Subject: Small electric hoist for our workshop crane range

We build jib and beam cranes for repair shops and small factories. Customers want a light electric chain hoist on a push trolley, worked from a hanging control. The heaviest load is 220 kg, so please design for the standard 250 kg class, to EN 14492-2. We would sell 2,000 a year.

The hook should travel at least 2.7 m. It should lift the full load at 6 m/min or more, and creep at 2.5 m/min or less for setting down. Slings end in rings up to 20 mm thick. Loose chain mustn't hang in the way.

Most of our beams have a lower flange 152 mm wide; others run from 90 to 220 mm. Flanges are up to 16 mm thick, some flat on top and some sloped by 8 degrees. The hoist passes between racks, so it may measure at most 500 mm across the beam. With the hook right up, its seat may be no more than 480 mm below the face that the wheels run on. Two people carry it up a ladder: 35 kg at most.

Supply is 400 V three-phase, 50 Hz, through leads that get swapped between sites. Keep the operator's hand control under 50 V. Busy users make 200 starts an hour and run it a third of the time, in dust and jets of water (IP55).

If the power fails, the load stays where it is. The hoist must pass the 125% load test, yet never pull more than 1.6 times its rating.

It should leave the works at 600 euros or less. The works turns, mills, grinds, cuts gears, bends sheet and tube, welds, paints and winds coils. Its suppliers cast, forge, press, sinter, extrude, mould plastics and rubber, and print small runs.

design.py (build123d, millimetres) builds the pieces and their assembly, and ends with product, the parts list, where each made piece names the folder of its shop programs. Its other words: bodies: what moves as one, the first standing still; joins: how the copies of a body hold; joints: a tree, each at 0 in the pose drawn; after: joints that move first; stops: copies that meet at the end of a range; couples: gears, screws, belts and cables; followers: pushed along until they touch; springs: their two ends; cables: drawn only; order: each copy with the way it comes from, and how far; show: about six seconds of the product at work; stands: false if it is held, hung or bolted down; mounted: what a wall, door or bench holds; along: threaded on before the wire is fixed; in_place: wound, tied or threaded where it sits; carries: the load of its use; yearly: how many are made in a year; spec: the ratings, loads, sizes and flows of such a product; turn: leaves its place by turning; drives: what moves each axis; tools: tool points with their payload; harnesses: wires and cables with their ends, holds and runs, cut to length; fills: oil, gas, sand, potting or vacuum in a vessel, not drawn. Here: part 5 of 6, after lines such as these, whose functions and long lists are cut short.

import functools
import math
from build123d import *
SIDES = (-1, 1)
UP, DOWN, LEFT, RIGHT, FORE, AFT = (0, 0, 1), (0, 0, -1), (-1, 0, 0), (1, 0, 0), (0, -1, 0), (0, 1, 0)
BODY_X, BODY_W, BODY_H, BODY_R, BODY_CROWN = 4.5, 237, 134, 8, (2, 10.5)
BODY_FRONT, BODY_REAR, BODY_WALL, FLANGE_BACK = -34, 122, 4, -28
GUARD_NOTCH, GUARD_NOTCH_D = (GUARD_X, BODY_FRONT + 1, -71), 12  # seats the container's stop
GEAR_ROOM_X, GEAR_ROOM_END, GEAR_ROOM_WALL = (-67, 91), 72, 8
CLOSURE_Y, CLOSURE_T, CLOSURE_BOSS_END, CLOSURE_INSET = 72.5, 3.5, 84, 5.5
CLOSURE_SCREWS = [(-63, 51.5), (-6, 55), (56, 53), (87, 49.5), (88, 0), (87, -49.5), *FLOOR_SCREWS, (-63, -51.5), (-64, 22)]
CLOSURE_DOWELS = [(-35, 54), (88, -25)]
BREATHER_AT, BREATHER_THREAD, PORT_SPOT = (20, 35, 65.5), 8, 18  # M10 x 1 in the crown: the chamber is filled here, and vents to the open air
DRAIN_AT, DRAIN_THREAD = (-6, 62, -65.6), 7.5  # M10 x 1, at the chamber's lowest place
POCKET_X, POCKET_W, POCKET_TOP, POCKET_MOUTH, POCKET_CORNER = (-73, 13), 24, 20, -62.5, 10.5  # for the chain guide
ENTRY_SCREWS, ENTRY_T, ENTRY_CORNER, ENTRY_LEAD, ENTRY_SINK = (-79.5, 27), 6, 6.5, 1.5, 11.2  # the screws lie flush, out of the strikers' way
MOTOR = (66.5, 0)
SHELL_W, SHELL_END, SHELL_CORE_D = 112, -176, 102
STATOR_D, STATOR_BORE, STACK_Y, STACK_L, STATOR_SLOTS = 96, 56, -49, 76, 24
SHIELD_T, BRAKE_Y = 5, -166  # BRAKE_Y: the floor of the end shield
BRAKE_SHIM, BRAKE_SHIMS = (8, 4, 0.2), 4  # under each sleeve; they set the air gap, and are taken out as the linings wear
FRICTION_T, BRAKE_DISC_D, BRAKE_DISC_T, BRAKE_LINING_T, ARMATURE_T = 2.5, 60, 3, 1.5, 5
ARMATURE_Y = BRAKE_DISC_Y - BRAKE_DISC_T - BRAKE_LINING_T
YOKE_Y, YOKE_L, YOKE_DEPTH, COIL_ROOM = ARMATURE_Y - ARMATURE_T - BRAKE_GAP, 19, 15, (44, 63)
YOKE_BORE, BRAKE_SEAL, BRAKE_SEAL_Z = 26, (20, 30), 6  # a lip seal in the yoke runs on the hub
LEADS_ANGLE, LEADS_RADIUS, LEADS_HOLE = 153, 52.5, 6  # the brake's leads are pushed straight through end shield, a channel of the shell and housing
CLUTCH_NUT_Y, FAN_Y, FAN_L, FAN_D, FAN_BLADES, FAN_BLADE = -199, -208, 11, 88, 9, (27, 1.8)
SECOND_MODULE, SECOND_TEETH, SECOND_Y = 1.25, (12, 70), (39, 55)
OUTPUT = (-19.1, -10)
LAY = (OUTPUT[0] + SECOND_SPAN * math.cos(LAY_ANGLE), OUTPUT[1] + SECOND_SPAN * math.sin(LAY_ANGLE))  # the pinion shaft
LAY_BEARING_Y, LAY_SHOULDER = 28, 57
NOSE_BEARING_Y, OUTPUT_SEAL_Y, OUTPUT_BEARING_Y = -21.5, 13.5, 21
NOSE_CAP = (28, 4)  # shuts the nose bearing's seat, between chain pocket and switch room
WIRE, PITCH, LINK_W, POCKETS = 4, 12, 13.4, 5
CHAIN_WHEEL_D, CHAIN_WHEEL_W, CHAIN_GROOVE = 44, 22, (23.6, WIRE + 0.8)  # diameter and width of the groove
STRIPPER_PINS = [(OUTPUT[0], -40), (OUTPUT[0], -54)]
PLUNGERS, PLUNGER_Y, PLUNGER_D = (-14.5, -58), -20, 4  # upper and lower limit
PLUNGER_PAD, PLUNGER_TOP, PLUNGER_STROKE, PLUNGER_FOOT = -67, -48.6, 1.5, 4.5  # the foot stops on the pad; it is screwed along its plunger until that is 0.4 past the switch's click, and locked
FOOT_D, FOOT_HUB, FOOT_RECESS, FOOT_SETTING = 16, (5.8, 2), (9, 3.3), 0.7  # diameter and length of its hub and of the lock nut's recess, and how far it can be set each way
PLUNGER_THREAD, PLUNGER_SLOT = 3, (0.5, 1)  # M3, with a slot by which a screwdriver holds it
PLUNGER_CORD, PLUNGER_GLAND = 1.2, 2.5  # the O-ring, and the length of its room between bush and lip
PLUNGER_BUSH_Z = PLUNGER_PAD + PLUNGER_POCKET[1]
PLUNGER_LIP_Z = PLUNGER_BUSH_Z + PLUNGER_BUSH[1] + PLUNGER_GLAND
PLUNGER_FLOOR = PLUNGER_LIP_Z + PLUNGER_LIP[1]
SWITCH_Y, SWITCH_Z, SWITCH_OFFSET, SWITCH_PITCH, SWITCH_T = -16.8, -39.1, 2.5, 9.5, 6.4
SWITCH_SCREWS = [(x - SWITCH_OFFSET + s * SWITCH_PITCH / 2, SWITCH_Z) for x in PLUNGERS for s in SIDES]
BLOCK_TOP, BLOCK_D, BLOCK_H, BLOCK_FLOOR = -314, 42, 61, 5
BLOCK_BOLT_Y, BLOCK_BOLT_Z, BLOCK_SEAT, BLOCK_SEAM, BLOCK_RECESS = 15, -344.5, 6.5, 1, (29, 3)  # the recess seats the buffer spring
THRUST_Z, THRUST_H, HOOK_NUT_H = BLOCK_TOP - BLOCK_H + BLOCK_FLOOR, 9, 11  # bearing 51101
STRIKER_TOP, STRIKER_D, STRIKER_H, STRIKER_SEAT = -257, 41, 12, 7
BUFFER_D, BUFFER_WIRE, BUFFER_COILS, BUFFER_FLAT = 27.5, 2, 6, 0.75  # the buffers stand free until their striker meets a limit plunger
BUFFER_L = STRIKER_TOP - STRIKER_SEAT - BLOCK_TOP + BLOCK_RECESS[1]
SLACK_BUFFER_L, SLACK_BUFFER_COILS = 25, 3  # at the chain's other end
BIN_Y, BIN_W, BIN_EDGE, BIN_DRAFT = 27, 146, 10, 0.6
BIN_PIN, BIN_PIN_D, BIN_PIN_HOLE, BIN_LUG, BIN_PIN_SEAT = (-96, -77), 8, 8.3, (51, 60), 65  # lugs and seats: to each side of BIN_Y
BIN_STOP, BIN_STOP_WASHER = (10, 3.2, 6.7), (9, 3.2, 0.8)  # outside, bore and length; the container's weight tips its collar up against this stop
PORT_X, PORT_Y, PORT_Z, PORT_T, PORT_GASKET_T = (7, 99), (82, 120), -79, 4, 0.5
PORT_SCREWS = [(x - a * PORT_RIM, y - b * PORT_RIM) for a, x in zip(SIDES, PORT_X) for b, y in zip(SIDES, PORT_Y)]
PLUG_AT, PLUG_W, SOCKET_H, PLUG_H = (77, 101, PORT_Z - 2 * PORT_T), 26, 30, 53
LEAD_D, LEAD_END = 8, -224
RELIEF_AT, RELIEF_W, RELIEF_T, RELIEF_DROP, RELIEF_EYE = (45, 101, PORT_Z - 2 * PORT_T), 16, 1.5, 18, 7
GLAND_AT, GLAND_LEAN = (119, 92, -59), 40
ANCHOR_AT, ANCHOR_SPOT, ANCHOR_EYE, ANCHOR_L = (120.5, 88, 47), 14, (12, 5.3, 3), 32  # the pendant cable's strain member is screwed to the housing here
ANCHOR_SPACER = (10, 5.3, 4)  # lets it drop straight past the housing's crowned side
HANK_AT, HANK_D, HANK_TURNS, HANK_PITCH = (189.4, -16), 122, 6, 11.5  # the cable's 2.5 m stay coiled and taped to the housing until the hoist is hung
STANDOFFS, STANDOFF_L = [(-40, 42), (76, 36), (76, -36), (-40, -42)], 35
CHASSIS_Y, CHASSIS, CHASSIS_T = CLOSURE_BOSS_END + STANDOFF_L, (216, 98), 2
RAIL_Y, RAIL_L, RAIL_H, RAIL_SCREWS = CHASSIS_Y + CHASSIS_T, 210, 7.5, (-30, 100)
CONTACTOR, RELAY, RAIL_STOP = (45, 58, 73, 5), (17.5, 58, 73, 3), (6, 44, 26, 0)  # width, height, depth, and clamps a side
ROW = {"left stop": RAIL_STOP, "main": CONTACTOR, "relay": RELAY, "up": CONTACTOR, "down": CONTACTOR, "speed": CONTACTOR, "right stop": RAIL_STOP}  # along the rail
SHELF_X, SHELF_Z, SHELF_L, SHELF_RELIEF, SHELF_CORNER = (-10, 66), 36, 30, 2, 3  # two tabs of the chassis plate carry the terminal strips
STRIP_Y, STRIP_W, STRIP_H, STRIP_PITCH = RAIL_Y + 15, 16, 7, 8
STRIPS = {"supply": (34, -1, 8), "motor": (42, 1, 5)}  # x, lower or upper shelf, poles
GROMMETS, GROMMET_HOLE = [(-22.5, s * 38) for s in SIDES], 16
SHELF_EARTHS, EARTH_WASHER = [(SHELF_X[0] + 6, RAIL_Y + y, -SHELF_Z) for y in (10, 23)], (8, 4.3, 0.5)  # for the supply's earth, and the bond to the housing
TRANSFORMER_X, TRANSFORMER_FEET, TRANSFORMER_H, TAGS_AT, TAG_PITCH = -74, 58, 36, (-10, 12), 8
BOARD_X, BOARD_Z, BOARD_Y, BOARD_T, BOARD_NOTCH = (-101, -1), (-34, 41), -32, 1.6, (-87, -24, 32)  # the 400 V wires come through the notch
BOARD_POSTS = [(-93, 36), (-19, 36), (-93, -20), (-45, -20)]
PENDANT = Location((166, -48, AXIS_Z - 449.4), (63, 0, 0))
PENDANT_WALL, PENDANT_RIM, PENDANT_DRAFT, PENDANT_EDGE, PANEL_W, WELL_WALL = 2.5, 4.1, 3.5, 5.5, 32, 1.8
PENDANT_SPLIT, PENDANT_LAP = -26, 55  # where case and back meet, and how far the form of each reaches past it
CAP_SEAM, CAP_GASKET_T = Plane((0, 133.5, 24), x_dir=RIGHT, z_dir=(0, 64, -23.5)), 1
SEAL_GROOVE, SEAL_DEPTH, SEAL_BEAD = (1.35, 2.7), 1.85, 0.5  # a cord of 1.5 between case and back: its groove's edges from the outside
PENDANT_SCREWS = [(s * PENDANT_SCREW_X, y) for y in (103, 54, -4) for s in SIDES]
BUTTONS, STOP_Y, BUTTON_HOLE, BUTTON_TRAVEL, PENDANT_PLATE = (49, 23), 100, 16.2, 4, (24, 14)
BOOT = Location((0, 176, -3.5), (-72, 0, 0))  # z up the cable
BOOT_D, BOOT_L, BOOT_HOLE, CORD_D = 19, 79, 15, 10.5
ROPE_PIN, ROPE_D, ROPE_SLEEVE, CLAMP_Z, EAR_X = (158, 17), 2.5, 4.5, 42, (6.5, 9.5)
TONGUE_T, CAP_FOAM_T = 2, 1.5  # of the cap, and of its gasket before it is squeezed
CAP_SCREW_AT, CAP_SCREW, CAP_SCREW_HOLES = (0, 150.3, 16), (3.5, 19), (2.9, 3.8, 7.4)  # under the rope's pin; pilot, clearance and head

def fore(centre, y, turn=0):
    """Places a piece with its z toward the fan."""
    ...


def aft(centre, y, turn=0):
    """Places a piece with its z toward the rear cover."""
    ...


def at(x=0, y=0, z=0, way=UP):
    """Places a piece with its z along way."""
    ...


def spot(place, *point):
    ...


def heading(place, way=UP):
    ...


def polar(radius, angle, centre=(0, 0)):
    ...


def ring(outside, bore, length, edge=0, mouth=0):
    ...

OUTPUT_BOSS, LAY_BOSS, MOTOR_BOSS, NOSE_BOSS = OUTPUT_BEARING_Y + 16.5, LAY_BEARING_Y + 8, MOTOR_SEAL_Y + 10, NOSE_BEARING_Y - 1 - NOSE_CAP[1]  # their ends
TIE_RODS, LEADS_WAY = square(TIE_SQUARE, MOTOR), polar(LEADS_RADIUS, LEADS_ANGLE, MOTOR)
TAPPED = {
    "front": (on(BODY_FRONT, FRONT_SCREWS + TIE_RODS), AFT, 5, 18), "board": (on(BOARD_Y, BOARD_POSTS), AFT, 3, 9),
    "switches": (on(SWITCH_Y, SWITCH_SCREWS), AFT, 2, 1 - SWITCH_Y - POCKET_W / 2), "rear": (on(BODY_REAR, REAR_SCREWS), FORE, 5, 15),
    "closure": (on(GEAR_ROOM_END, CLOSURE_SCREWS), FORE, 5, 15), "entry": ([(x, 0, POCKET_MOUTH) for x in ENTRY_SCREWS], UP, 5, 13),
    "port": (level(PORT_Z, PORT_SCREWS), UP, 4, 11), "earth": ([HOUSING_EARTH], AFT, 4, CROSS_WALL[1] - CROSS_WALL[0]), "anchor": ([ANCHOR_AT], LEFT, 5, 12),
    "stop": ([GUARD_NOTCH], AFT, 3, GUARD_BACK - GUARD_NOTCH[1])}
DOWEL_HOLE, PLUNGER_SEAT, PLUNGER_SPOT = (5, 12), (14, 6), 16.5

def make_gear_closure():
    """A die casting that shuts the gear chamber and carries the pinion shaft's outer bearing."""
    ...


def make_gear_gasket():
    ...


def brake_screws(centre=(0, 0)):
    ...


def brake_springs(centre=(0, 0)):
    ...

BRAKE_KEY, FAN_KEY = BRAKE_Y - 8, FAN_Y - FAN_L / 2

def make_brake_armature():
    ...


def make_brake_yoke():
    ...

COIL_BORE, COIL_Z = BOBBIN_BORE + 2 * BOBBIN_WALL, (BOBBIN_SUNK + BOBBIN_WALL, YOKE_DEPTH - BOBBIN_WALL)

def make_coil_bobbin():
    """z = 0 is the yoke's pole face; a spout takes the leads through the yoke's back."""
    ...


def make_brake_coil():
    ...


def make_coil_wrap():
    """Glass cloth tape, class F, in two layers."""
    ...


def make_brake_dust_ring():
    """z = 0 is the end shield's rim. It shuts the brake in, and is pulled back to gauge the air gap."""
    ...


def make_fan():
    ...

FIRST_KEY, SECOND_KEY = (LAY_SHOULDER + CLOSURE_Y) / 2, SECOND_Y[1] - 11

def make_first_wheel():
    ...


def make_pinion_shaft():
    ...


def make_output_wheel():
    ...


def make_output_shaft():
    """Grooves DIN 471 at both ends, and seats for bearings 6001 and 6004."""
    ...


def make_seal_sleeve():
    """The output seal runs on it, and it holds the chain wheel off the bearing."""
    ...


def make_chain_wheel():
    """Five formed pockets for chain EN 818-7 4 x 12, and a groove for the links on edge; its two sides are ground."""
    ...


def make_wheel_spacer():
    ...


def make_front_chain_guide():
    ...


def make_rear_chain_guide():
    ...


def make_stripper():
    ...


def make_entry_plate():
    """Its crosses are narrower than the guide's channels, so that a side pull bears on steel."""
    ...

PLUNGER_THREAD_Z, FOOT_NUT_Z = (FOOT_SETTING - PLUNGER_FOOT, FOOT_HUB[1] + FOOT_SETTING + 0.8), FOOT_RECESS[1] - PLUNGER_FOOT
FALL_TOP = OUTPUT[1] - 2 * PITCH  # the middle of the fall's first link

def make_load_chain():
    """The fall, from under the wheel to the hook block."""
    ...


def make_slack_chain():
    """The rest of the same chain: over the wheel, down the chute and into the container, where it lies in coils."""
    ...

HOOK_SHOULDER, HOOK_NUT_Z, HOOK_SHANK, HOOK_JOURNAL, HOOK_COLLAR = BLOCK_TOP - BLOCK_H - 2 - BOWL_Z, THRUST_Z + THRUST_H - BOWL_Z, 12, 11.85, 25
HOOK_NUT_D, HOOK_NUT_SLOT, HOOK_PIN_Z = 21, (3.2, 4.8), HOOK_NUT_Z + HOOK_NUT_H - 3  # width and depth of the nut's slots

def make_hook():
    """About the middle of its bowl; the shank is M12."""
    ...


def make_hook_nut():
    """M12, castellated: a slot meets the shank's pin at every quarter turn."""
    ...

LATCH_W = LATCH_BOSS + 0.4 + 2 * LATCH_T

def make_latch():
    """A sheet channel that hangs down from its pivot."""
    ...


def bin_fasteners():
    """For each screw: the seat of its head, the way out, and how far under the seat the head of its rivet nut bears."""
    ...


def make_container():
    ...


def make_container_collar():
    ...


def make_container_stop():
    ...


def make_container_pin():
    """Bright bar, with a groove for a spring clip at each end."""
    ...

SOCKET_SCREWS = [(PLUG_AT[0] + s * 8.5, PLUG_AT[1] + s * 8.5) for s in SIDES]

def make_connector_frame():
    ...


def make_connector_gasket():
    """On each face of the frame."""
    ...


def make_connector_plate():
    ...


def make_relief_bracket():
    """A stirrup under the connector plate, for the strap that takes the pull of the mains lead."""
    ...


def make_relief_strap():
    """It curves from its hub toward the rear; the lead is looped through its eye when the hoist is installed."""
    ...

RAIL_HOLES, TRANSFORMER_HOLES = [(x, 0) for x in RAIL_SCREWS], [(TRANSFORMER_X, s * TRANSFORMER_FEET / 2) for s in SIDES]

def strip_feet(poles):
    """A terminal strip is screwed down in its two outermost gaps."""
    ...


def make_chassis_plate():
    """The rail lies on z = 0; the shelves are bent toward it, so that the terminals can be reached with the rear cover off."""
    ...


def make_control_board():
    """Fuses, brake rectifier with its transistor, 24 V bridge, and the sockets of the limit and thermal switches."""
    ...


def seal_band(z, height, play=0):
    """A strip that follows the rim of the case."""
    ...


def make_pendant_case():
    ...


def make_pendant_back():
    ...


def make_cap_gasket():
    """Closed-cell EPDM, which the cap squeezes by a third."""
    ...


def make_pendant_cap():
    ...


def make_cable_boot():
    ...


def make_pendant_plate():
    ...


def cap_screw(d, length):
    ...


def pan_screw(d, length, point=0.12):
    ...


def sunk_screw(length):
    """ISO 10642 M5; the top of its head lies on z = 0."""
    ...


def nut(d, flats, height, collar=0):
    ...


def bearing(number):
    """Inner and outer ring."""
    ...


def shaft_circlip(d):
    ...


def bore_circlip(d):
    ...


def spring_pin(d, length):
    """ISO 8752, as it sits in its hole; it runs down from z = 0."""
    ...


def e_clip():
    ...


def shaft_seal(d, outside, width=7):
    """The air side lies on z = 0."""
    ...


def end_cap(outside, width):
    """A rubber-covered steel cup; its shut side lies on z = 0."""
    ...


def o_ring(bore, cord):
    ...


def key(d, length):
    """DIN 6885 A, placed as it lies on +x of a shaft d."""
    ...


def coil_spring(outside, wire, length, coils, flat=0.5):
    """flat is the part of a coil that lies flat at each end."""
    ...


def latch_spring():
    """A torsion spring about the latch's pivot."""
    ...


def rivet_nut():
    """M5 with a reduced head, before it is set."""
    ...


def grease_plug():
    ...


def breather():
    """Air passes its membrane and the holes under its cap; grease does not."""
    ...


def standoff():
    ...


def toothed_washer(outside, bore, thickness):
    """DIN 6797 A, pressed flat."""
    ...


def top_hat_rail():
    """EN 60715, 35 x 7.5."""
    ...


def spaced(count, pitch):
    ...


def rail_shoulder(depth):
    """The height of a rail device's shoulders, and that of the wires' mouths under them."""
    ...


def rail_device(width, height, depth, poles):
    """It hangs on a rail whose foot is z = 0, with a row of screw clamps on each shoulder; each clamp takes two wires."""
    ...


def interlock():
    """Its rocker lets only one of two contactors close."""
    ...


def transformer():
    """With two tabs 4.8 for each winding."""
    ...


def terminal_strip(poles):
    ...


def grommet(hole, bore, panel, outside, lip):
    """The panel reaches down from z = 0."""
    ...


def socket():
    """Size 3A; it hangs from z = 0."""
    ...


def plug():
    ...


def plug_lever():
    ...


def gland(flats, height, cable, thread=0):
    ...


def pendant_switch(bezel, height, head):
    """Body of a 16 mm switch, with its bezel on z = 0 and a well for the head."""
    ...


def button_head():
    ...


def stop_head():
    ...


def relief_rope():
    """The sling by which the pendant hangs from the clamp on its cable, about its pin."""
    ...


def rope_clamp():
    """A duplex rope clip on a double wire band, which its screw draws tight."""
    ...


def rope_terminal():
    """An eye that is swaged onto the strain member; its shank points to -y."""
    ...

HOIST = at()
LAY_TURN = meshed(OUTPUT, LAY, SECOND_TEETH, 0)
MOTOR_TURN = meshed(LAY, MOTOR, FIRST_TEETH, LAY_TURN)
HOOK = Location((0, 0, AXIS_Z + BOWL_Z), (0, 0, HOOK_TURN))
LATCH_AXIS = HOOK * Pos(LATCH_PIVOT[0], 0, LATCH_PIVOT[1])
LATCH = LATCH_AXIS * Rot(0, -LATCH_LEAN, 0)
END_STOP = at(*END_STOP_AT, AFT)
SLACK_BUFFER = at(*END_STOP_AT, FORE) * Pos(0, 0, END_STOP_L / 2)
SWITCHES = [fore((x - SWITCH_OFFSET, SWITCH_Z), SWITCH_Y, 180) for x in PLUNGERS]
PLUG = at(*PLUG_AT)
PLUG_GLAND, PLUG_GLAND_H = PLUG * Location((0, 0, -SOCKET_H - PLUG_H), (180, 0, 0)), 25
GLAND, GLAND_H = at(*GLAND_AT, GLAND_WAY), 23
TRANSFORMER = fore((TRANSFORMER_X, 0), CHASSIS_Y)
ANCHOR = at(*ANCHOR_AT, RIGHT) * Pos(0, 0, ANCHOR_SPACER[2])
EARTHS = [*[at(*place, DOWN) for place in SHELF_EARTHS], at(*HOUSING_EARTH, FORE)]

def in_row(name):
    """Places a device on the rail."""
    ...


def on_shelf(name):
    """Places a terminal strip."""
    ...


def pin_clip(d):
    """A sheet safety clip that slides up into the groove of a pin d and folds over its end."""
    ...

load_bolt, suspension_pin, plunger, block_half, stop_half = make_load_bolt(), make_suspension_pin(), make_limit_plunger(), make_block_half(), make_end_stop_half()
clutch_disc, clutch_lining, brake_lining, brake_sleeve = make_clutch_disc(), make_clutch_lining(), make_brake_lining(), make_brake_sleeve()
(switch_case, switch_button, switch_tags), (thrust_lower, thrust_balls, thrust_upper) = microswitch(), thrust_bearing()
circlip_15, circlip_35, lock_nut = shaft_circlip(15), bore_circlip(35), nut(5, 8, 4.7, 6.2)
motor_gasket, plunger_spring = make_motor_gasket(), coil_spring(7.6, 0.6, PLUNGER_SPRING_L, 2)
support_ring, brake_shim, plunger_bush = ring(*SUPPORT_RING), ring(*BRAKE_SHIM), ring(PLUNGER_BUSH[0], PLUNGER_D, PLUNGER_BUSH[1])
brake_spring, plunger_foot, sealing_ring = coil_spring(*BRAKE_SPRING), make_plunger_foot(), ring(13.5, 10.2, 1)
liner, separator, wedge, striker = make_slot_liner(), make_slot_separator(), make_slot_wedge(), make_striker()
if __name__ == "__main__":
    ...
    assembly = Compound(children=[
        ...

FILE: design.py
        fore(MOTOR, ARMATURE_Y) * make_brake_armature(),  # Brake armature-1
        *[fore(c, ARMATURE_Y - ARMATURE_T) * brake_spring for c in brake_springs(MOTOR)],  # Brake spring
        *[fore(c, BRAKE_Y - FRICTION_T - k * BRAKE_SHIM[2]) * brake_shim for k in range(BRAKE_SHIMS) for c in brake_screws(MOTOR)],  # Brake shim
        *[aft(c, YOKE_Y) * brake_sleeve for c in brake_screws(MOTOR)],  # Brake sleeve
        fore(MOTOR, YOKE_Y) * make_brake_yoke(),  # Brake yoke-1
        fore(MOTOR, YOKE_Y) * make_coil_bobbin(),  # Coil bobbin-1
        fore(MOTOR, YOKE_Y - COIL_Z[0]) * make_brake_coil(),  # Brake coil-1
        fore(MOTOR, YOKE_Y - COIL_Z[0]) * make_coil_wrap(),  # Coil wrap-1
        fore(MOTOR, YOKE_Y - BRAKE_SEAL_Z) * shaft_seal(*BRAKE_SEAL),  # Brake seal-1
        fore(MOTOR, SHELL_END - SHIELD_T) * make_brake_dust_ring(),  # Brake dust ring-1
        *[fore(c, YOKE_Y - YOKE_L) * cap_screw(4, 40) for c in brake_screws(MOTOR)],  # Brake screw
        fore(MOTOR, FAN_Y, -MOTOR_TURN) * make_fan(),  # Fan-1
        aft(MOTOR, FAN_KEY, MOTOR_TURN) * key(10, 8),  # Fan key-1
        fore(MOTOR, FAN_Y - FAN_L) * shaft_circlip(10),  # Shaft circlip 10-1

        aft(LAY, 0, LAY_TURN) * make_pinion_shaft(),  # Pinion shaft-1
        aft(LAY, 0, LAY_TURN) * make_first_wheel(),  # First wheel-1
        aft(LAY, FIRST_KEY, LAY_TURN) * key(12, 14),  # Hub key-2
        *[aft(LAY, y) * bearing("6001")[0] for y in (LAY_BEARING_Y, CLOSURE_Y)],  # Gear bearing inner
        *[aft(LAY, y) * bearing("6001")[1] for y in (LAY_BEARING_Y, CLOSURE_Y)],  # Gear bearing outer
        aft(OUTPUT, NOSE_BEARING_Y) * bearing("6001")[0],  # Nose bearing inner-1
        aft(OUTPUT, NOSE_BEARING_Y) * bearing("6001")[1],  # Nose bearing outer-1
        aft(OUTPUT, NOSE_BOSS) * end_cap(*NOSE_CAP),  # Nose cap-1
        aft(OUTPUT, 0) * make_output_shaft(),  # Output shaft-1
        aft(OUTPUT, CHAIN_WHEEL_W / 2) * make_seal_sleeve(),  # Seal sleeve-1
        aft(OUTPUT, 0) * make_output_wheel(),  # Output wheel-1
        aft(OUTPUT, SECOND_KEY) * key(20, 20),  # Output key-1
        aft(OUTPUT, SECOND_Y[1]) * shaft_circlip(20),  # Shaft circlip 20-1
        fore(OUTPUT, NOSE_BEARING_Y) * shaft_circlip(12),  # Shaft circlip 12-1
        aft(OUTPUT, OUTPUT_BEARING_Y) * bearing("6004")[0],  # Output bearing inner-1
        aft(OUTPUT, OUTPUT_BEARING_Y) * bearing("6004")[1],  # Output bearing outer-1
        aft(OUTPUT, OUTPUT_BEARING_Y + 12) * bore_circlip(42),  # Bore circlip 42-1
        aft(OUTPUT, OUTPUT_SEAL_Y) * shaft_seal(25, 35),  # Output seal-1
        fore((0, 0), CLOSURE_Y) * make_gear_gasket(),  # Gear gasket-1
        HOIST * make_gear_closure(),  # Gear closure-1
        *[fore(c, GEAR_ROOM_END - 11) * spring_pin(DOWEL_HOLE[0], 16) for c in CLOSURE_DOWELS],  # Closure dowel
        *[aft(c, CLOSURE_BOSS_END) * cap_screw(5, 25) for c in CLOSURE_SCREWS],  # Closure screw
        *[place * sealing_ring for place in (at(*BREATHER_AT), at(*DRAIN_AT, DOWN))],  # Sealing ring
        at(*BREATHER_AT) * Pos(0, 0, 1) * breather(),  # Breather-1
        at(*DRAIN_AT, DOWN) * Pos(0, 0, 1) * grease_plug(),  # Grease plug-1

        aft(OUTPUT, 0) * make_chain_wheel(),  # Chain wheel-1
        aft(OUTPUT, NOSE_BEARING_Y + 8) * make_wheel_spacer(),  # Wheel spacer-1
        fore((0, 0), 0) * make_front_chain_guide(),  # Front chain guide-1
        fore((0, 0), 0) * make_rear_chain_guide(),  # Rear chain guide-1
        fore((0, 0), WIRE / 2) * make_stripper(),  # Stripper-1
        *[aft(c, 10) * spring_pin(4, 20) for c in STRIPPER_PINS],  # Stripper dowel
        at(z=POCKET_MOUTH - ENTRY_T) * make_entry_plate(),  # Entry plate-1
        *[at(x, 0, POCKET_MOUTH - ENTRY_T, DOWN) * sunk_screw(16) for x in ENTRY_SCREWS],  # Entry screw
        at(z=FALL_TOP) * make_load_chain(),  # Load chain-1
        HOIST * make_slack_chain(),  # Slack chain-1
        *[END_STOP * Rot(0, 0, angle) * stop_half for angle in (0, 180)],  # End stop half
        *[at(x, PLUNGER_Y, PLUNGER_PAD - PLUNGER_STROKE) * plunger for x in PLUNGERS],  # Limit plunger
        *[at(x, PLUNGER_Y, PLUNGER_PAD - PLUNGER_STROKE) * plunger_foot for x in PLUNGERS],  # Plunger foot
        *[at(x, PLUNGER_Y, PLUNGER_PAD - PLUNGER_STROKE + FOOT_NUT_Z, DOWN) * nut(PLUNGER_THREAD, 5.5, 1.5) for x in PLUNGERS],  # Plunger nut
        *[at(x, PLUNGER_Y, PLUNGER_PAD - PLUNGER_STROKE) * plunger_spring for x in PLUNGERS],  # Plunger spring
        *[at(x, PLUNGER_Y, PLUNGER_LIP_Z - PLUNGER_GLAND / 2) * o_ring(PLUNGER_D, PLUNGER_CORD) for x in PLUNGERS],  # Plunger seal
        *[at(x, PLUNGER_Y, PLUNGER_BUSH_Z) * plunger_bush for x in PLUNGERS],  # Plunger bush
        *[at(x, PLUNGER_Y, PLUNGER_FLOOR) * e_clip() for x in PLUNGERS],  # Plunger clip
        *[place * switch_case for place in SWITCHES],  # Limit switch
        *[place * switch_button for place in SWITCHES],  # Limit switch button
        *[place * switch_tags for place in SWITCHES],  # Limit switch terminals
        *[fore(c, SWITCH_Y - SWITCH_T) * cap_screw(2, 10) for c in SWITCH_SCREWS],  # Switch screw

        at(z=STRIKER_TOP) * striker,  # Striker-1
        at(z=STRIKER_TOP - STRIKER_SEAT - BUFFER_L) * coil_spring(BUFFER_D, BUFFER_WIRE, BUFFER_L, BUFFER_COILS, BUFFER_FLAT),  # Buffer spring-1
        SLACK_BUFFER * Pos(0, 0, SLACK_BUFFER_L + STRIKER_SEAT) * striker,  # Striker-2
        SLACK_BUFFER * coil_spring(BUFFER_D, BUFFER_WIRE, SLACK_BUFFER_L, SLACK_BUFFER_COILS, BUFFER_FLAT),  # Slack buffer spring-1
        *[at(z=BLOCK_TOP) * Rot(0, 0, angle) * block_half for angle in (0, 180)],  # Block half
        *[place * Location((BLOCK_SEAT, s * BLOCK_BOLT_Y, 0), (0, 90, 0)) * cap_screw(5, 20) for place in (at(z=BLOCK_BOLT_Z), END_STOP) for s in SIDES],  # Block screw
        *[place * Location((-BLOCK_SEAT, s * BLOCK_BOLT_Y, 0), (0, -90, 0)) * lock_nut for place in (at(z=BLOCK_BOLT_Z), END_STOP) for s in SIDES],  # Lock nut
        at(z=THRUST_Z) * thrust_lower,  # Thrust bearing seat-1
        at(z=THRUST_Z) * thrust_balls,  # Thrust bearing balls-1
        at(z=THRUST_Z) * thrust_upper,  # Thrust bearing washer-1
        HOOK * make_hook(),  # Hook-1
        HOOK * Pos(0, 0, HOOK_NUT_Z) * make_hook_nut(),  # Hook nut-1
        HOOK * Location((0, -10, HOOK_PIN_Z), (90, 0, 0)) * spring_pin(3, 20),  # Hook nut pin-1
        LATCH * make_latch(),  # Latch-1
        LATCH_AXIS * latch_spring(),  # Latch spring-1
        LATCH_AXIS * Location((0, LATCH_W / 2 + 0.1, 0), (-90, 0, 0)) * cap_screw(4, 20),  # Latch screw-1
        LATCH_AXIS * Location((0, -LATCH_W / 2 - 0.1, 0), (90, 0, 0)) * nut(4, 7, 3.2, 5),  # Latch nut-1

        HOIST * make_container(),  # Container-1
        HOIST * make_container_collar(),  # Container collar-1
        at(*GUARD_NOTCH, FORE) * make_container_stop(),  # Container stop-1
        at(*GUARD_NOTCH, FORE) * Pos(0, 0, BIN_STOP[2]) * ring(*BIN_STOP_WASHER),  # Container stop washer-1
        at(*GUARD_NOTCH, FORE) * Pos(0, 0, BIN_STOP[2] + BIN_STOP_WASHER[2]) * cap_screw(3, 12),  # Container stop screw-1
        *[at(*seat, way) * pan_screw(5, 14) for seat, way, _ in bin_fasteners()],  # Container screw
        *[at(*seat, way) * Pos(0, 0, -grip) * rivet_nut() for seat, way, grip in bin_fasteners()],  # Container nut
        fore(BIN_PIN, BIN_Y) * make_container_pin(),  # Container pin-1
        *[fore(BIN_PIN, BIN_Y + s * (BIN_PIN_SEAT + 0.25)) * Rot(0, 90 + 90 * s, 0) * pin_clip(BIN_PIN_D) for s in SIDES],  # Container clip

        at(z=PORT_Z - PORT_T + PORT_GASKET_T) * make_connector_frame(),  # Connector frame-1
        *[at(z=PORT_Z - under) * make_connector_gasket() for under in (PORT_GASKET_T, PORT_T)],  # Connector gasket
        at(z=PORT_Z - 2 * PORT_T) * make_connector_plate(),  # Connector plate-1
        *[at(x, y, PORT_Z - 2 * PORT_T, DOWN) * cap_screw(4, 16) for x, y in PORT_SCREWS],  # Connector screw
        PLUG * socket(),  # Socket-1
        *[at(x, y, PORT_Z - PORT_T) * pan_screw(3, 10) for x, y in SOCKET_SCREWS],  # Small screw
        PLUG * plug(),  # Plug-1
        PLUG * plug_lever(),  # Plug lever-1
        PLUG_GLAND * gland(25, PLUG_GLAND_H, LEAD_D),  # Plug gland-1
        at(*RELIEF_AT) * make_relief_bracket(),  # Relief bracket-1
        at(*RELIEF_AT) * Location((0, 0, -RELIEF_DROP), (90, 90, 0)) * make_relief_strap(),  # Relief strap-1
        at(*RELIEF_AT) * Location((-RELIEF_W / 2, 0, -RELIEF_DROP), (0, -90, 0)) * cap_screw(5, 25),  # Relief screw-1
        at(*RELIEF_AT) * Location((RELIEF_W / 2, 0, -RELIEF_DROP), (0, 90, 0)) * lock_nut,  # Lock nut-5
        *[aft(c, CLOSURE_BOSS_END) * standoff() for c in STANDOFFS],  # Standoff
        fore((0, 0), RAIL_Y) * make_chassis_plate(),  # Chassis plate-1
        *[aft(c, RAIL_Y) * pan_screw(5, 10) for c in STANDOFFS],  # Chassis screw
        aft((BODY_X, 0), RAIL_Y) * top_hat_rail(),  # Rail-1
        *[aft(c, RAIL_Y + 1) * pan_screw(4, 6) for c in RAIL_HOLES],  # Mounting screw
        *[fore(c, CHASSIS_Y - 1.5) * pan_screw(4, 6) for c in TRANSFORMER_HOLES],  # Mounting screw
        at(*RELIEF_AT) * Location((0, 0, -1.5), (180, 0, 0)) * pan_screw(4, 6),  # Mounting screw-5
        *[place * Pos(0, 0, EARTH_WASHER[2]) * pan_screw(4, 6) for place in EARTHS],  # Earth screw
        *[place * toothed_washer(*EARTH_WASHER) for place in EARTHS],  # Earth washer
        *[aft(c, RAIL_Y) * grommet(GROMMET_HOLE, 12, CHASSIS_T, 21, 2) for c in GROMMETS],  # Chassis grommet
        *[in_row(name) * rail_device(*CONTACTOR) for name in ("main", "up", "down")],  # Contactor
        in_row("up") * Pos(CONTACTOR[0] / 2, 0, RAIL_H + CONTACTOR[2]) * interlock(),  # Contactor interlock-1
        in_row("speed") * rail_device(*CONTACTOR),  # Speed contactor-1
        in_row("relay") * rail_device(*RELAY),  # Phase relay-1
        *[in_row(name) * rail_device(*RAIL_STOP) for name in ("left stop", "right stop")],  # Rail stop
        TRANSFORMER * transformer(),  # Transformer-1
        on_shelf("supply") * terminal_strip(STRIPS["supply"][2]),  # Terminal strip-1
        on_shelf("motor") * terminal_strip(STRIPS["motor"][2]),  # Motor terminal strip-1
        *[on_shelf(name) * Pos(x, 0, STRIP_H) * pan_screw(3, 10) for name in STRIPS for x in strip_feet(STRIPS[name][2])],  # Small screw
        fore((0, 0), BOARD_Y) * make_control_board(),  # Control board-1
        *[fore(c, BOARD_Y - BOARD_T) * pan_screw(3, 8) for c in BOARD_POSTS],  # Board screw
        GLAND * gland(19, GLAND_H, CORD_D, 16),  # Pendant gland-1
        at(*ANCHOR_AT, RIGHT) * ring(*ANCHOR_SPACER),  # Anchor spacer-1
        ANCHOR * rope_terminal(),  # Rope terminal-1
        ANCHOR * Pos(0, 0, ANCHOR_EYE[2]) * cap_screw(5, 16),  # Anchor screw-1

        PENDANT * make_pendant_case(),  # Pendant case-1
        PENDANT * make_pendant_back(),  # Pendant back-1
        PENDANT * make_pendant_cap(),  # Pendant cap-1
        PENDANT * CAP_SEAM.offset((CAP_GASKET_T - CAP_FOAM_T) / 2).location * make_cap_gasket(),  # Cap gasket-1
        PENDANT * Location(CAP_SCREW_AT, (-90, 0, 0)) * pan_screw(*CAP_SCREW, 0.8),  # Cap screw-1
        PENDANT * seal_band(PENDANT_SPLIT + SEAL_BEAD, SEAL_DEPTH - SEAL_BEAD),  # Pendant seal-1
        *[PENDANT * Location((x, y, PENDANT_SPLIT - PENDANT_WALL), (180, 0, 0)) * pan_screw(2.9, 13, 0.8) for x, y in PENDANT_SCREWS],  # Pendant screw
        PENDANT * make_pendant_plate(),  # Pendant plate-1
        *[PENDANT * Pos(0, y) * pendant_switch((26, 25), 8, True) for y in BUTTONS],  # Button body
        *[PENDANT * Pos(0, y) * button_head() for y in BUTTONS],  # Button head
        PENDANT * Pos(0, STOP_Y) * pendant_switch((26, 27), 4, False),  # Stop body-1
        PENDANT * Pos(0, STOP_Y) * stop_head(),  # Stop head-1
        *[PENDANT * Pos(0, y, -PENDANT_WALL - 4) * ring(20, 16, 4, 0.4) for y in (*BUTTONS, STOP_Y)],  # Button nut
        PENDANT * BOOT * make_cable_boot(),  # Cable boot-1
        PENDANT * BOOT * Pos(0, 0, CLAMP_Z) * rope_clamp(),  # Rope clamp-1
        PENDANT * Location((0, *ROPE_PIN), BOOT.orientation) * relief_rope(),  # Relief rope-1
        PENDANT * Location((-EAR_X[1], *ROPE_PIN), (0, -90, 0)) * pan_screw(3, 25),  # Rope screw-1
        PENDANT * Location((-EAR_X[0], *ROPE_PIN), (0, 90, 0)) * ring(ROPE_SLEEVE, 3.2, 2 * EAR_X[0]),  # Rope sleeve-1
        PENDANT * Location((EAR_X[1], *ROPE_PIN), (0, 90, 0)) * nut(3, 5.5, 2.4),  # Rope nut-1
    ])


def made(material, finish, *names, **more):
    return {name: {"folder": name.lower().replace(" ", "_"), "material": material, "finish": finish, **more} for name in names}


def bought(what, *names, **more):
    return {name: {"bought": what, **more} for name in names}


def unit(what, name, material, finish, grams, **more):
    return bought(what, name, material=material, finish=finish, grams=grams, **more)


def thread(male, d, pitch, start, end, x=0, y=0):
    return {"male": male, "d": d, "pitch": pitch, "from": [x, y, start], "to": [x, y, end]}


def copies(name, *numbers):
    return [f"{name}-{k}" for k in numbers]


def every(name, count):
    return copies(name, *range(1, count + 1))


def rings(name, k):
    return [f"{name} bearing inner-{k}", f"{name} bearing outer-{k}"]


def put(names, way=None, travel=0, *then):
    """A step of the order; further ways and travels make a path."""
    step = {"put": [names] if isinstance(names, str) else names}
    if then:
        moves = (way, travel, *then)
        return {**step, "path": [[v * length for v in move] for move, length in zip(moves[::2], moves[1::2])]}
    return {**step, "from": list(way), "travel": travel} if way else step


def joint(name, kind, base, moves, place, axis, span=None, **more):
    return {"name": name, "type": kind, "on": base, "moves": moves, "at": spot(place), "axis": list(axis), **({"range": span} if span else {}), **more}


RED, BLACK, ZINC, DARK, BRIGHT = "#b5121b paint", "#252527 plastic", "zinc steel", "blackened steel", "bright steel"
YELLOW, GREY = "#e09a1e plastic", "light grey plastic"
CHAIN = "load chain EN 818-7 T 4 x 12, 3.6 m, galvanised"
CONNECTOR = "heavy-duty connector size 3A, 3 poles and earth, 400 V 10 A, with lever, hood and gland"
LIMIT = "subminiature microswitch 20 x 10 x 6.4, 5 A 250 V, solder"
BUTTON = "two-step push button 16 mm, 2 NO in sequence, 24 V 3 A, IP65"
STOP = "emergency stop button 16 mm, 27 mm head, twist release, 1 NC, IP65"
SEALED_BEARING = "deep-groove ball bearing 6001-2RS, 12 x 28 x 8, two lip seals, greased for life"
SEALED_MOTOR_BEARING = "deep-groove ball bearing 6202-2RS, 15 x 35 x 11, two lip seals, greased for life"
THRUST = "thrust ball bearing 51101, 12 x 26 x 9"
FEED = 2 * PITCH * POCKETS / 360  # chain a degree of the wheel
PANEL_OUT, PANEL_IN, PANEL_UP, CORD_UP = heading(PENDANT), heading(PENDANT, DOWN), heading(PENDANT, AFT), heading(PENDANT * BOOT)
HOOK_FORE, HOOK_AFT, HOOK_OUT = heading(HOOK, FORE), heading(HOOK, AFT), heading(HOOK, RIGHT)
KEY_OUT = heading(aft(MOTOR, 0, MOTOR_TURN), RIGHT)
LIMITS = ("upper", "lower")
PHASES = [("L1", "brown"), ("L2", "black"), ("L3", "grey")]
CORES = [("READY", "red", "stop.1"), ("RUN", "blue", "stop.2"), ("UP", "white", "up.2"), ("DOWN", "black", "down.2"), ("FAST", "yellow", "up.3")]  # of the pendant cable
POWER, BOND, FEEDER, CONTROL, LOW_AC = (f"{wire} silicone 600 V" for wire in ("0.75 mm2 black", "1.0 mm2 green-yellow", "0.5 mm2 black", "0.5 mm2 blue", "0.5 mm2 red"))
# Each device's copy, and its lower and upper clamps from the left; the supply comes from below
CLAMPS = {
    **{name: (f"Contactor-{k}", "1 3 5 21 A1", "2 4 6 22 A2") for k, name in enumerate(("main", "up", "down"), 1)},
    "speed": ("Speed contactor-1", "1 R1 R3 3 A1", "2 R2 R4 4 A2"), "relay": ("Phase relay-1", "L1 L2 L3", "14 12 11")}
CLAMP_Y, TRUNK_Z = RAIL_Y + rail_shoulder(CONTACTOR[2])[1], 50  # the loom has a trunk along each row of clamps


def via(x, y, z):
    return spot(at(x, y, z))


def fork(x, y, z, along):
    return {"at": via(x, y, z), "along": along}


def post_tie(copy, centre, radius, angle, y, **more):
    """A tie round a post and a bundle that runs beside it."""
    x, z = polar(radius, angle, centre)
    return {"tie": copy, **fork(x, y, z, AFT), **more}


def wire_end(copy, by, pins, out):
    """Single wires, each at the place of its pin."""
    middle = [round(sum(v) / len(pins), 3) for v in zip(*pins.values())]
    return {"on": copy, "by": by, "at": middle, "out": out, "pins": {str(name): place for name, place in pins.items()}}


def clamps(name, side):
    """The row of clamps under (side -1) or on top of a device on the rail."""
    (width, height, _, poles), (copy, *rows), x = ROW[name], CLAMPS[name], in_row(name).position.X
    return wire_end(copy, "ferrule", {pin: via(x + way, CLAMP_Y, side * height / 2) for pin, way in zip(rows[side > 0].split(), spaced(poles, width / poles))}, (0, 0, side))


def strip_poles(name, first, last, side):
    """Poles of a terminal strip, from the housing (side -1) or from the contactors."""
    x, shelf, poles = STRIPS[name]
    pins = {k: via(x + spaced(poles, STRIP_PITCH)[k - 1], STRIP_Y + side * STRIP_W / 2, shelf * (SHELF_Z + STRIP_H / 2)) for k in range(first, last + 1)}
    return wire_end("Terminal strip-1" if name == "supply" else "Motor terminal strip-1", "ferrule", pins, (0, side, 0))


def earth_ring(k, out, **more):
    return {"on": f"Earth screw-{k}", "by": "ring M4", "at": spot(EARTHS[k - 1]), "out": out, "row": heading(EARTHS[k - 1]), **more}


def on_board(reference, out, **more):
    return {"board": "Control board-1", "ref": reference, "out": out, **more}


def transformer_tabs(side):
    return wire_end("Transformer-1", "spade 4.8", {k: spot(TRANSFORMER, TAGS_AT[0] + x, side * TAGS_AT[1], TRANSFORMER_H + 1) for k, x in enumerate(spaced(2, TAG_PITCH), 1)}, FORE)


def winding_leads(copy, coils, angle):
    x, z = polar((coils[0] + coils[1]) / 4, angle, MOTOR)
    return {"on": copy, "by": "lead", "at": via(x, STACK_Y + coils[2], z), "out": AFT, "row": UP, "pitch": 2}


def brake_way(radius, y, angle=LEADS_ANGLE):
    x, z = polar(radius, angle, MOTOR)
    return via(x, y, z)


def hank(turn, angle=0):
    """A place on the coiled pendant cable, counted from where that turn lies on the housing."""
    x, z = polar(HANK_D / 2, angle + 180, HANK_AT)
    return via(x, GLAND_AT[1] - HANK_PITCH * (turn - 0.5 + angle / 360), z)


def lugs(switch, y):
    """The solder lugs at the foot of a pendant switch."""
    return {"on": switch, "by": "solder", "at": spot(PENDANT, 0, y + 7.3, -23), "out": heading(PENDANT, (0, 0.8, -0.6)), "row": RIGHT, "pitch": 3}


def chain(net, wire, amps, *pins):
    """Wires from each pin to the next."""
    return [[net, start, end, wire, amps] for start, end in zip(pins, pins[1:])]

def trolley_side(k):
    """One side plate, welded and then given its wheels."""
    pair, way = (2 * k - 1, 2 * k), AFT if k == 1 else FORE
    wheels = [step for n in pair for step in (
        {"group": f"wheel {n}", "steps": [put(f"Trolley wheel-{n}"), put(rings("Wheel", n), way, 30), put(f"Bore circlip 35-{n}", way, 15)]}, put(f"@wheel {n}", way, 45))]
    return {"group": f"side {k}", "steps": [put(f"Side plate-{k}"), put(copies("Axle", *pair), way, 20), put(copies("Plate collar", *pair), way, 20), *wheels, put(copies("Shaft circlip 15", *pair), way, 15)]}


def spacer_steps(layers):
    return [put(copies("Spacer", 4 * k + n, 4 * k + n + 1), way, 170) for k in layers for n, way in ((1, FORE), (3, AFT))]


product = {
    "name": "Electric chain hoist with push trolley, 250 kg",
    "yearly": 2000,
    "pieces": {
        **made("aluminium A356", RED, "Housing", threads=[{"male": False, "d": 5, "pitch": 0.8, "from": [x, BODY_FRONT, z], "to": [x, BODY_FRONT + TAPPED["front"][-1], z]} for x, z in TIE_RODS]),
        **made("mild steel S235", RED, "Side plate"),
        **made("structural steel S355", RED, "Plate collar", "Axle", "Bracket"),
        **made("ductile iron", RED, "Trolley wheel"),
        **made("steel C45", DARK, "Load bolt"),
        **made("cold-heading steel C10C", DARK, "Spacer", "Thin spacer"),
        **made("alloy steel 42CrMo4", ZINC, "Suspension pin"),
        **made("steel C45", ZINC, "Container pin"),
        **made("aluminium 5052-H32", "aluminium", "Trolley nameplate", "Capacity plate", "Motor plate", "Pendant plate", "Connector frame", "Connector plate"),
        **made("PC-ABS V0", BLACK, "Front cover", "Rear cover"),
        **made("PA6-GF30", BLACK, "Fan cover", "Fan", "Striker"),
        **made("rubber NBR", "black rubber", "Front gasket", "Rear gasket", "Gear gasket", "Motor gasket", "Connector gasket"),
        **made("foam", "black rubber", "Cap gasket"),
        **made("aluminium 6063-T6", RED, "Motor shell"),
        **made("aluminium A380", "aluminium", "End shield", "Gear closure", "End stop half"),
        **made("aluminium Al99.7", "aluminium", "Rotor cage"),
        **made("electrical steel M400-50A", "grey steel", "Stator core", "Rotor core"),
        **made("copper winding", "copper", "Fast winding", "Slow winding", "Brake coil"),
        **made("PBT-GF30", BLACK, "Coil bobbin"),
        **made("insulation winding", "white plastic", "Coil wrap"),
        **made("aramid paper", "white plastic", "Slot liner", "Slot separator", "Slot wedge"),
        **made("bearing steel 100Cr6", BRIGHT, "Seal sleeve"),
        **made("case-hardening steel 16MnCr5", BRIGHT, "Motor shaft", "Pinion shaft", "First wheel", "Output shaft", "Output wheel", "Chain wheel"),
        **made("steel C45", BRIGHT, "Rotor sleeve", "Rotor ring", "Clutch disc", "Brake hub", "Friction plate", "Brake disc", "Stripper"),
        **made("bakelite", "brown plastic", "Clutch lining", "Brake lining"),
        **made("mild steel S235", "yellow zinc", "Brake armature", "Brake yoke"),
        **made("free-cutting steel 11SMnPb30", ZINC, "Brake sleeve", "Wheel spacer"),
        **made("acetal (POM)", BLACK, "Front chain guide", "Rear chain guide", "Container stop"),
        **made("steel C45", ZINC, "Entry plate"),
        **made("mild steel S235", ZINC, "Relief bracket"),
        **made("stainless steel 303", "stainless steel", "Limit plunger", threads=[thread(True, PLUNGER_THREAD, 0.5, PLUNGER_THREAD_Z[0], FOOT_HUB[1] + FOOT_SETTING)]),
        **made("stainless steel 303", "stainless steel", "Plunger foot", threads=[thread(False, PLUNGER_THREAD, 0.5, FOOT_NUT_Z, FOOT_HUB[1])]),
        **made("alloy steel 42CrMo4", RED, "Block half"),
        **made("alloy steel 42CrMo4", RED, "Hook", threads=[thread(True, HOOK_SHANK, 1.75, HOOK_NUT_Z, HOOK_NUT_Z + HOOK_NUT_H)]),
        **made("alloy steel 42CrMo4", DARK, "Hook nut", threads=[thread(False, 12, 1.75, 0, HOOK_NUT_H)]),
        **made("steel DC01", "#d9b310 paint", "Latch"),
        **made("PP", BLACK, "Container", "Container collar"),
        **made("rubber EPDM", "black rubber", "Relief strap", "Cable boot", "Brake dust ring"),
        **made("galvanised steel DX51D", ZINC, "Chassis plate"),
        **made("FR4", "green", "Control board"),
        **made("ABS", YELLOW, "Pendant case", "Pendant back"),
        **made("ABS", BLACK, "Pendant cap"),

        **bought("BEARING 6202", "Wheel bearing inner", "Wheel bearing outer", finish=RED),  # sprayed with the trolley
        **unit(SEALED_MOTOR_BEARING, "Motor bearing inner", "bearing steel 100Cr6", BRIGHT, 15),
        **unit(SEALED_MOTOR_BEARING, "Motor bearing outer", "bearing steel 100Cr6", BRIGHT, 30),
        **bought("BEARING 6001", "Gear bearing inner", "Gear bearing outer"),
        **bought("BEARING 6004", "Output bearing inner", "Output bearing outer"),
        **unit(SEALED_BEARING, "Nose bearing inner", "bearing steel 100Cr6", BRIGHT, 7),
        **unit(SEALED_BEARING, "Nose bearing outer", "bearing steel 100Cr6", BRIGHT, 15),
        **bought("ISO4035 M20", "Load bolt nut", finish=DARK),  # tightened to 120 N m on medium-strength thread locker, once the spacers are set for the beam
        **bought("ROD M5x170", "Tie rod"),
        **bought("ISO4762 M5x40", "Front cover screw", finish=ZINC),
        **bought("ISO4762 M5x35", "Rear cover screw", finish=ZINC),
        **bought("ISO4762 M5x30", "Fan cover screw", finish=ZINC),
        **bought("ISO4762 M5x25", "Relief screw", finish=ZINC),
        **bought("ISO4762 M5x20", "Block screw", finish=ZINC),
        **bought("ISO4762 M5x25", "Closure screw"),
        **bought("ISO4762 M5x16", "Anchor screw", finish=ZINC),
        **bought("ISO10642 M5x16", "Entry screw", finish=ZINC),
        **bought("ISO4026 M5x10", "Stator screw", finish=ZINC),  # set in thread sealant
        **bought("ISO4762 M4x40", "Brake screw"),
        **bought("ISO4762 M4x20", "Latch screw", finish=ZINC),
        **bought("ISO4762 M4x16", "Connector screw", finish=ZINC),
        **bought("ISO4762 M3x12", "Container stop screw", finish=DARK),  # on thread locker
        **bought("ISO4762 M2x10", "Switch screw"),
        **bought("ISO7045 M5x14", "Container screw", finish=ZINC),
        **bought("ISO7045 M5x10", "Chassis screw", finish=ZINC),
        **bought("ISO7045 M4x6", "Mounting screw", "Earth screw"),
        **bought("ISO7045 M3x25", "Rope screw"),
        **bought("ISO7045 M3x10", "Small screw"),
        **bought("ISO7045 M3x8", "Board screw"),
        **bought("TAPPING 2.9x13", "Pendant screw"),
        **bought("TAPPING 3.5x19", "Cap screw"),
        **bought("ISO7040 M5", "Lock nut", "Tie nut"),
        **bought("ISO10511 M4", "Latch nut"),
        **bought("ISO4032 M3", "Rope nut"),
        **bought("ISO4035 M3", "Plunger nut", finish=ZINC),
        **unit("large washer ISO 7093 for M3, 3.2 x 9 x 0.8", "Container stop washer", "steel", ZINC, 0.35),
        **unit("toothed lock washer DIN 6797 A for M4, 4.3 x 8 x 0.5", "Earth washer", "spring steel", ZINC, 0.1),
        **unit("slotted spring pin ISO 8752 5 x 16, heavy duty, 17.54 kN", "Closure dowel", "spring steel", DARK, 1.46),
        **unit("slotted spring pin ISO 8752 4 x 20, heavy duty, 11.24 kN", "Stripper dowel", "spring steel", DARK, 1.17),
        **unit("slotted spring pin ISO 8752 3 x 20, heavy duty, 6.32 kN", "Hook nut pin", "spring steel", DARK, 0.66),
        **bought("DIN6799 3.2", "Plunger clip"),
        **unit("blind rivet nut M5, reduced head, sheet 0.5-3, steel", "Container nut", ZINC, ZINC, 1.64, threads=[thread(False, 5, 0.8, -6.4, -11.9)]),
        **unit("round-head grooved pin ISO 8746 2 x 5", "Drive rivet", "mild steel", ZINC, 0.2),
        **unit("shaft circlip DIN 471 10 x 1, groove 9.6 x 1.1", "Shaft circlip 10", "spring steel", DARK, 0.4, flexible=True),
        **unit("shaft circlip DIN 471 12 x 1, groove 11.5 x 1.1", "Shaft circlip 12", "spring steel", DARK, 0.5, flexible=True),
        **unit("shaft circlip DIN 471 15 x 1, groove 14.3 x 1.1", "Shaft circlip 15", "spring steel", DARK, 0.7, flexible=True),
        **unit("shaft circlip DIN 471 20 x 1.2, groove 19 x 1.3", "Shaft circlip 20", "spring steel", DARK, 1.3, flexible=True),
        **unit("bore circlip DIN 472 35 x 1.5, groove 37 x 1.6", "Bore circlip 35", "spring steel", DARK, 3.3, flexible=True),
        **unit("bore circlip DIN 472 42 x 1.75, groove 44.5 x 1.85", "Bore circlip 42", "spring steel", DARK, 5.4, flexible=True),
        **unit("SL safety clip for a grooved pin 10", "Pin clip", "spring steel", ZINC, 2, flexible=True),
        **unit("SL safety clip for a grooved pin 8", "Container clip", "spring steel", ZINC, 1.7, flexible=True),
        **unit("parallel key DIN6885 A 3 x 3 x 8, steel C45", "Fan key", "steel C45", BRIGHT, 0.5),
        **unit("parallel key DIN6885 A 4 x 4 x 14, steel C45", "Hub key", "steel C45", BRIGHT, 1.7),
        **unit("parallel key DIN6885 A 5 x 5 x 10, steel C45", "Clutch key", "steel C45", BRIGHT, 1.8),
        **unit("parallel key DIN6885 A 6 x 6 x 20, steel C45", "Output key", "steel C45", BRIGHT, 5.3),
        **unit("rotary shaft seal 15 x 26 x 7, type A, nbr", "Motor seal", "rubber NBR", "black rubber", 5),
        **unit("rotary shaft seal 20 x 30 x 7, type A, nbr", "Brake seal", "rubber NBR", "black rubber", 6),  # its lip is greased, and faces the weather
        **unit("rotary shaft seal 25 x 35 x 7, type A, nbr", "Output seal", "rubber NBR", "black rubber", 8),
        **unit("wrapped composite bush 15 x 17 x 15", "Rotor bush", "steel, bronze and PTFE", "bronze", 6),
        **unit("sintered bronze bush 4 x 6 x 8, oil-filled", "Plunger bush", "sintered bronze", "bronze", 0.8),
        **bought("ORING 4x1.2", "Plunger seal"),
        **unit("sealing end cap 28 x 4, rubber-covered steel, nbr", "Nose cap", "rubber NBR", "black rubber", 4),
        **unit("shim ring 4 x 8 x 0.2, steel, DIN 988", "Brake shim", "steel", BRIGHT, 0.06),
        **unit("support ring 15 x 21 x 1.5, hardened, DIN 988", "Support ring", "spring steel", DARK, 2),
        **unit("compression spring 3 x 23 x 33, 25 N/mm, ends ground", "Clutch spring", "spring steel", DARK, 19),
        **unit("self-locking slotted nut M12 x 1", "Clutch nut", "steel", ZINC, 11, threads=[thread(False, 12, 1, 0, 7.6)]),
        **unit("compression spring 0.9 x 5.7 x 20.5, 5.5 N/mm, ends ground", "Brake spring", "spring steel", DARK, 1),
        **unit("compression spring 0.6 x 7.6 x 8, 1.9 N/mm", "Plunger spring", "spring steel", ZINC, 0.2),
        **unit("compression spring 2 x 27.5 x 53, 1.6 N/mm", "Buffer spring", "spring steel", "yellow zinc", 14),
        **unit("compression spring 2 x 27.5 x 25, 3.2 N/mm", "Slack buffer spring", "spring steel", "yellow zinc", 8),
        **unit("torsion spring 0.8 x 6.2, 4 coils", "Latch spring", "spring steel", ZINC, 0.5),
        **unit("O-ring cord 1.5, nbr, cut to length and drawn as squeezed", "Pendant seal", "rubber NBR", "black rubber", 0.8, flexible=True),
        **unit("sealing ring DIN 7603 A 10 x 13.5 x 1, copper", "Sealing ring", "copper", "copper", 0.5),
        **unit("screw plug DIN908 M10x1, steel, hexagon socket 5", "Grease plug", "steel", ZINC, 8, threads=[thread(True, 10, 1, 0, -8)]),
        **unit("breather plug M10 x 1 with oil-repellent membrane, brass", "Breather", "brass", "brass", 12, threads=[thread(True, 10, 1, 0, -8)]),
        **unit(THRUST, "Thrust bearing seat", "bearing steel 100Cr6", BRIGHT, 8.1),
        **unit(THRUST, "Thrust bearing balls", "bearing steel 100Cr6", BRIGHT, 5.5),
        **unit(THRUST, "Thrust bearing washer", "bearing steel 100Cr6", BRIGHT, 8.4),
        **unit(CHAIN, "Load chain", "alloy steel", ZINC, 110),
        **unit(CHAIN, "Slack chain", "alloy steel", ZINC, 1150),
        **unit(LIMIT, "Limit switch", "pbt", "black plastic", 1.3),
        **unit(LIMIT, "Limit switch terminals", "brass", "silver-plated", 0.28),
        **unit(LIMIT, "Limit switch button", "pbt", "red plastic", 0.02),
        **unit(CONNECTOR, "Socket", "zinc", "#77797a paint", 45, threads=[thread(False, 3, 0.5, 0, -8, x - PLUG_AT[0], y - PLUG_AT[1]) for x, y in SOCKET_SCREWS]),
        **unit(CONNECTOR, "Plug", "zinc", "#77797a paint", 60),
        **unit(CONNECTOR, "Plug lever", "steel", ZINC, 9),
        **unit(CONNECTOR, "Plug gland", "PA6", BLACK, 10),
        **unit("cable gland M16 x 1.5, cable 6 to 11 mm, nylon, IP68", "Pendant gland", "PA6", BLACK, 7, threads=[thread(True, 16, 1.5, 0, -8)]),
        **unit("male-female hexagon standoff M5 x 35 + 7, 8 across flats, brass", "Standoff", "brass", "brass", 16,
               threads=[thread(True, 5, 0.8, 0, -7), thread(False, 5, 0.8, STANDOFF_L, STANDOFF_L - 11)]),
        **unit("top-hat rail EN 60715 35 x 7.5, 210 long", "Rail", "galvanised steel", ZINC, 75),
        **unit("rail end stop, 6 wide, clip-on", "Rail stop", "PA6", GREY, 6),
        **unit("contactor 3-pole 9 A with 1 NC, coil 24 V DC with suppressor diode", "Contactor", "PA6-GF30 V0", GREY, 130),
        **unit("mechanical interlock for two reversing contactors, clip-on", "Contactor interlock", "PA6-GF30 V0", GREY, 3),
        **unit("contactor 2 NO + 2 NC 9 A, coil 24 V DC with suppressor diode", "Speed contactor", "PA6-GF30 V0", GREY, 130),
        **unit("phase-sequence relay 3 x 400 V, 17.5 wide", "Phase relay", "PA6-GF30 V0", GREY, 70),
        **unit("control transformer 400 V to 20 V, 16 VA, EI 54", "Transformer", "electrical steel", "grey steel", 450),
        **unit("terminal strip, 8 poles, 2.5 mm2, 450 V, 24 A", "Terminal strip", "PA6", "white plastic", 18),
        **unit("terminal strip, 5 poles, 2.5 mm2, 450 V, 24 A", "Motor terminal strip", "PA6", "white plastic", 11),
        **unit("bimetal thermal switch 140 C, 1 NC, 2.5 A, with leads", "Thermal switch", "PBT-GF30", "white plastic", 1),
        **unit("rubber grommet for a 16 mm hole, 16 x 12, 2 mm panel", "Chassis grommet", "rubber", "black rubber", 1.3, flexible=True),
        **unit("silicone grommet for a 4 mm hole, 4 x 2, 5 mm panel", "Brake grommet", "silicone", "black rubber", 0.3, flexible=True),
        **unit(BUTTON, "Button body", "PA6", BLACK, 14, threads=[thread(True, 16, 1, 0, -9)]),
        **unit(BUTTON, "Button head", "PA6", GREY, 1),
        **unit(STOP, "Stop body", "PA6", BLACK, 10, threads=[thread(True, 16, 1, 0, -9)]),
        **unit(STOP, "Stop head", "PA6", "#a8282c plastic", 6),
        **unit("fixing ring M16 x 1", "Button nut", "PA6", GREY, 1, threads=[thread(False, 16, 1, 0, 4)]),
        **unit("duplex rope clip 2.5 on a double wire band 19", "Rope clamp", "steel", "yellow zinc", 22),
        **unit("swaged eye terminal for wire rope 2.5, eye 5.3, stainless", "Rope terminal", "stainless steel 316", "stainless steel", 5),
        **unit("spacer sleeve 10 x 5.3 x 4, stainless", "Anchor spacer", "stainless steel 304", "stainless steel", 1.8),
        **unit("spacer sleeve 4.5 x 3.2 x 13, stainless", "Rope sleeve", "stainless steel 304", ZINC, 0.8),
        **unit("steel wire rope 2.5, PVC-coated", "Relief rope", "steel wire rope", BLACK, 2),
    },
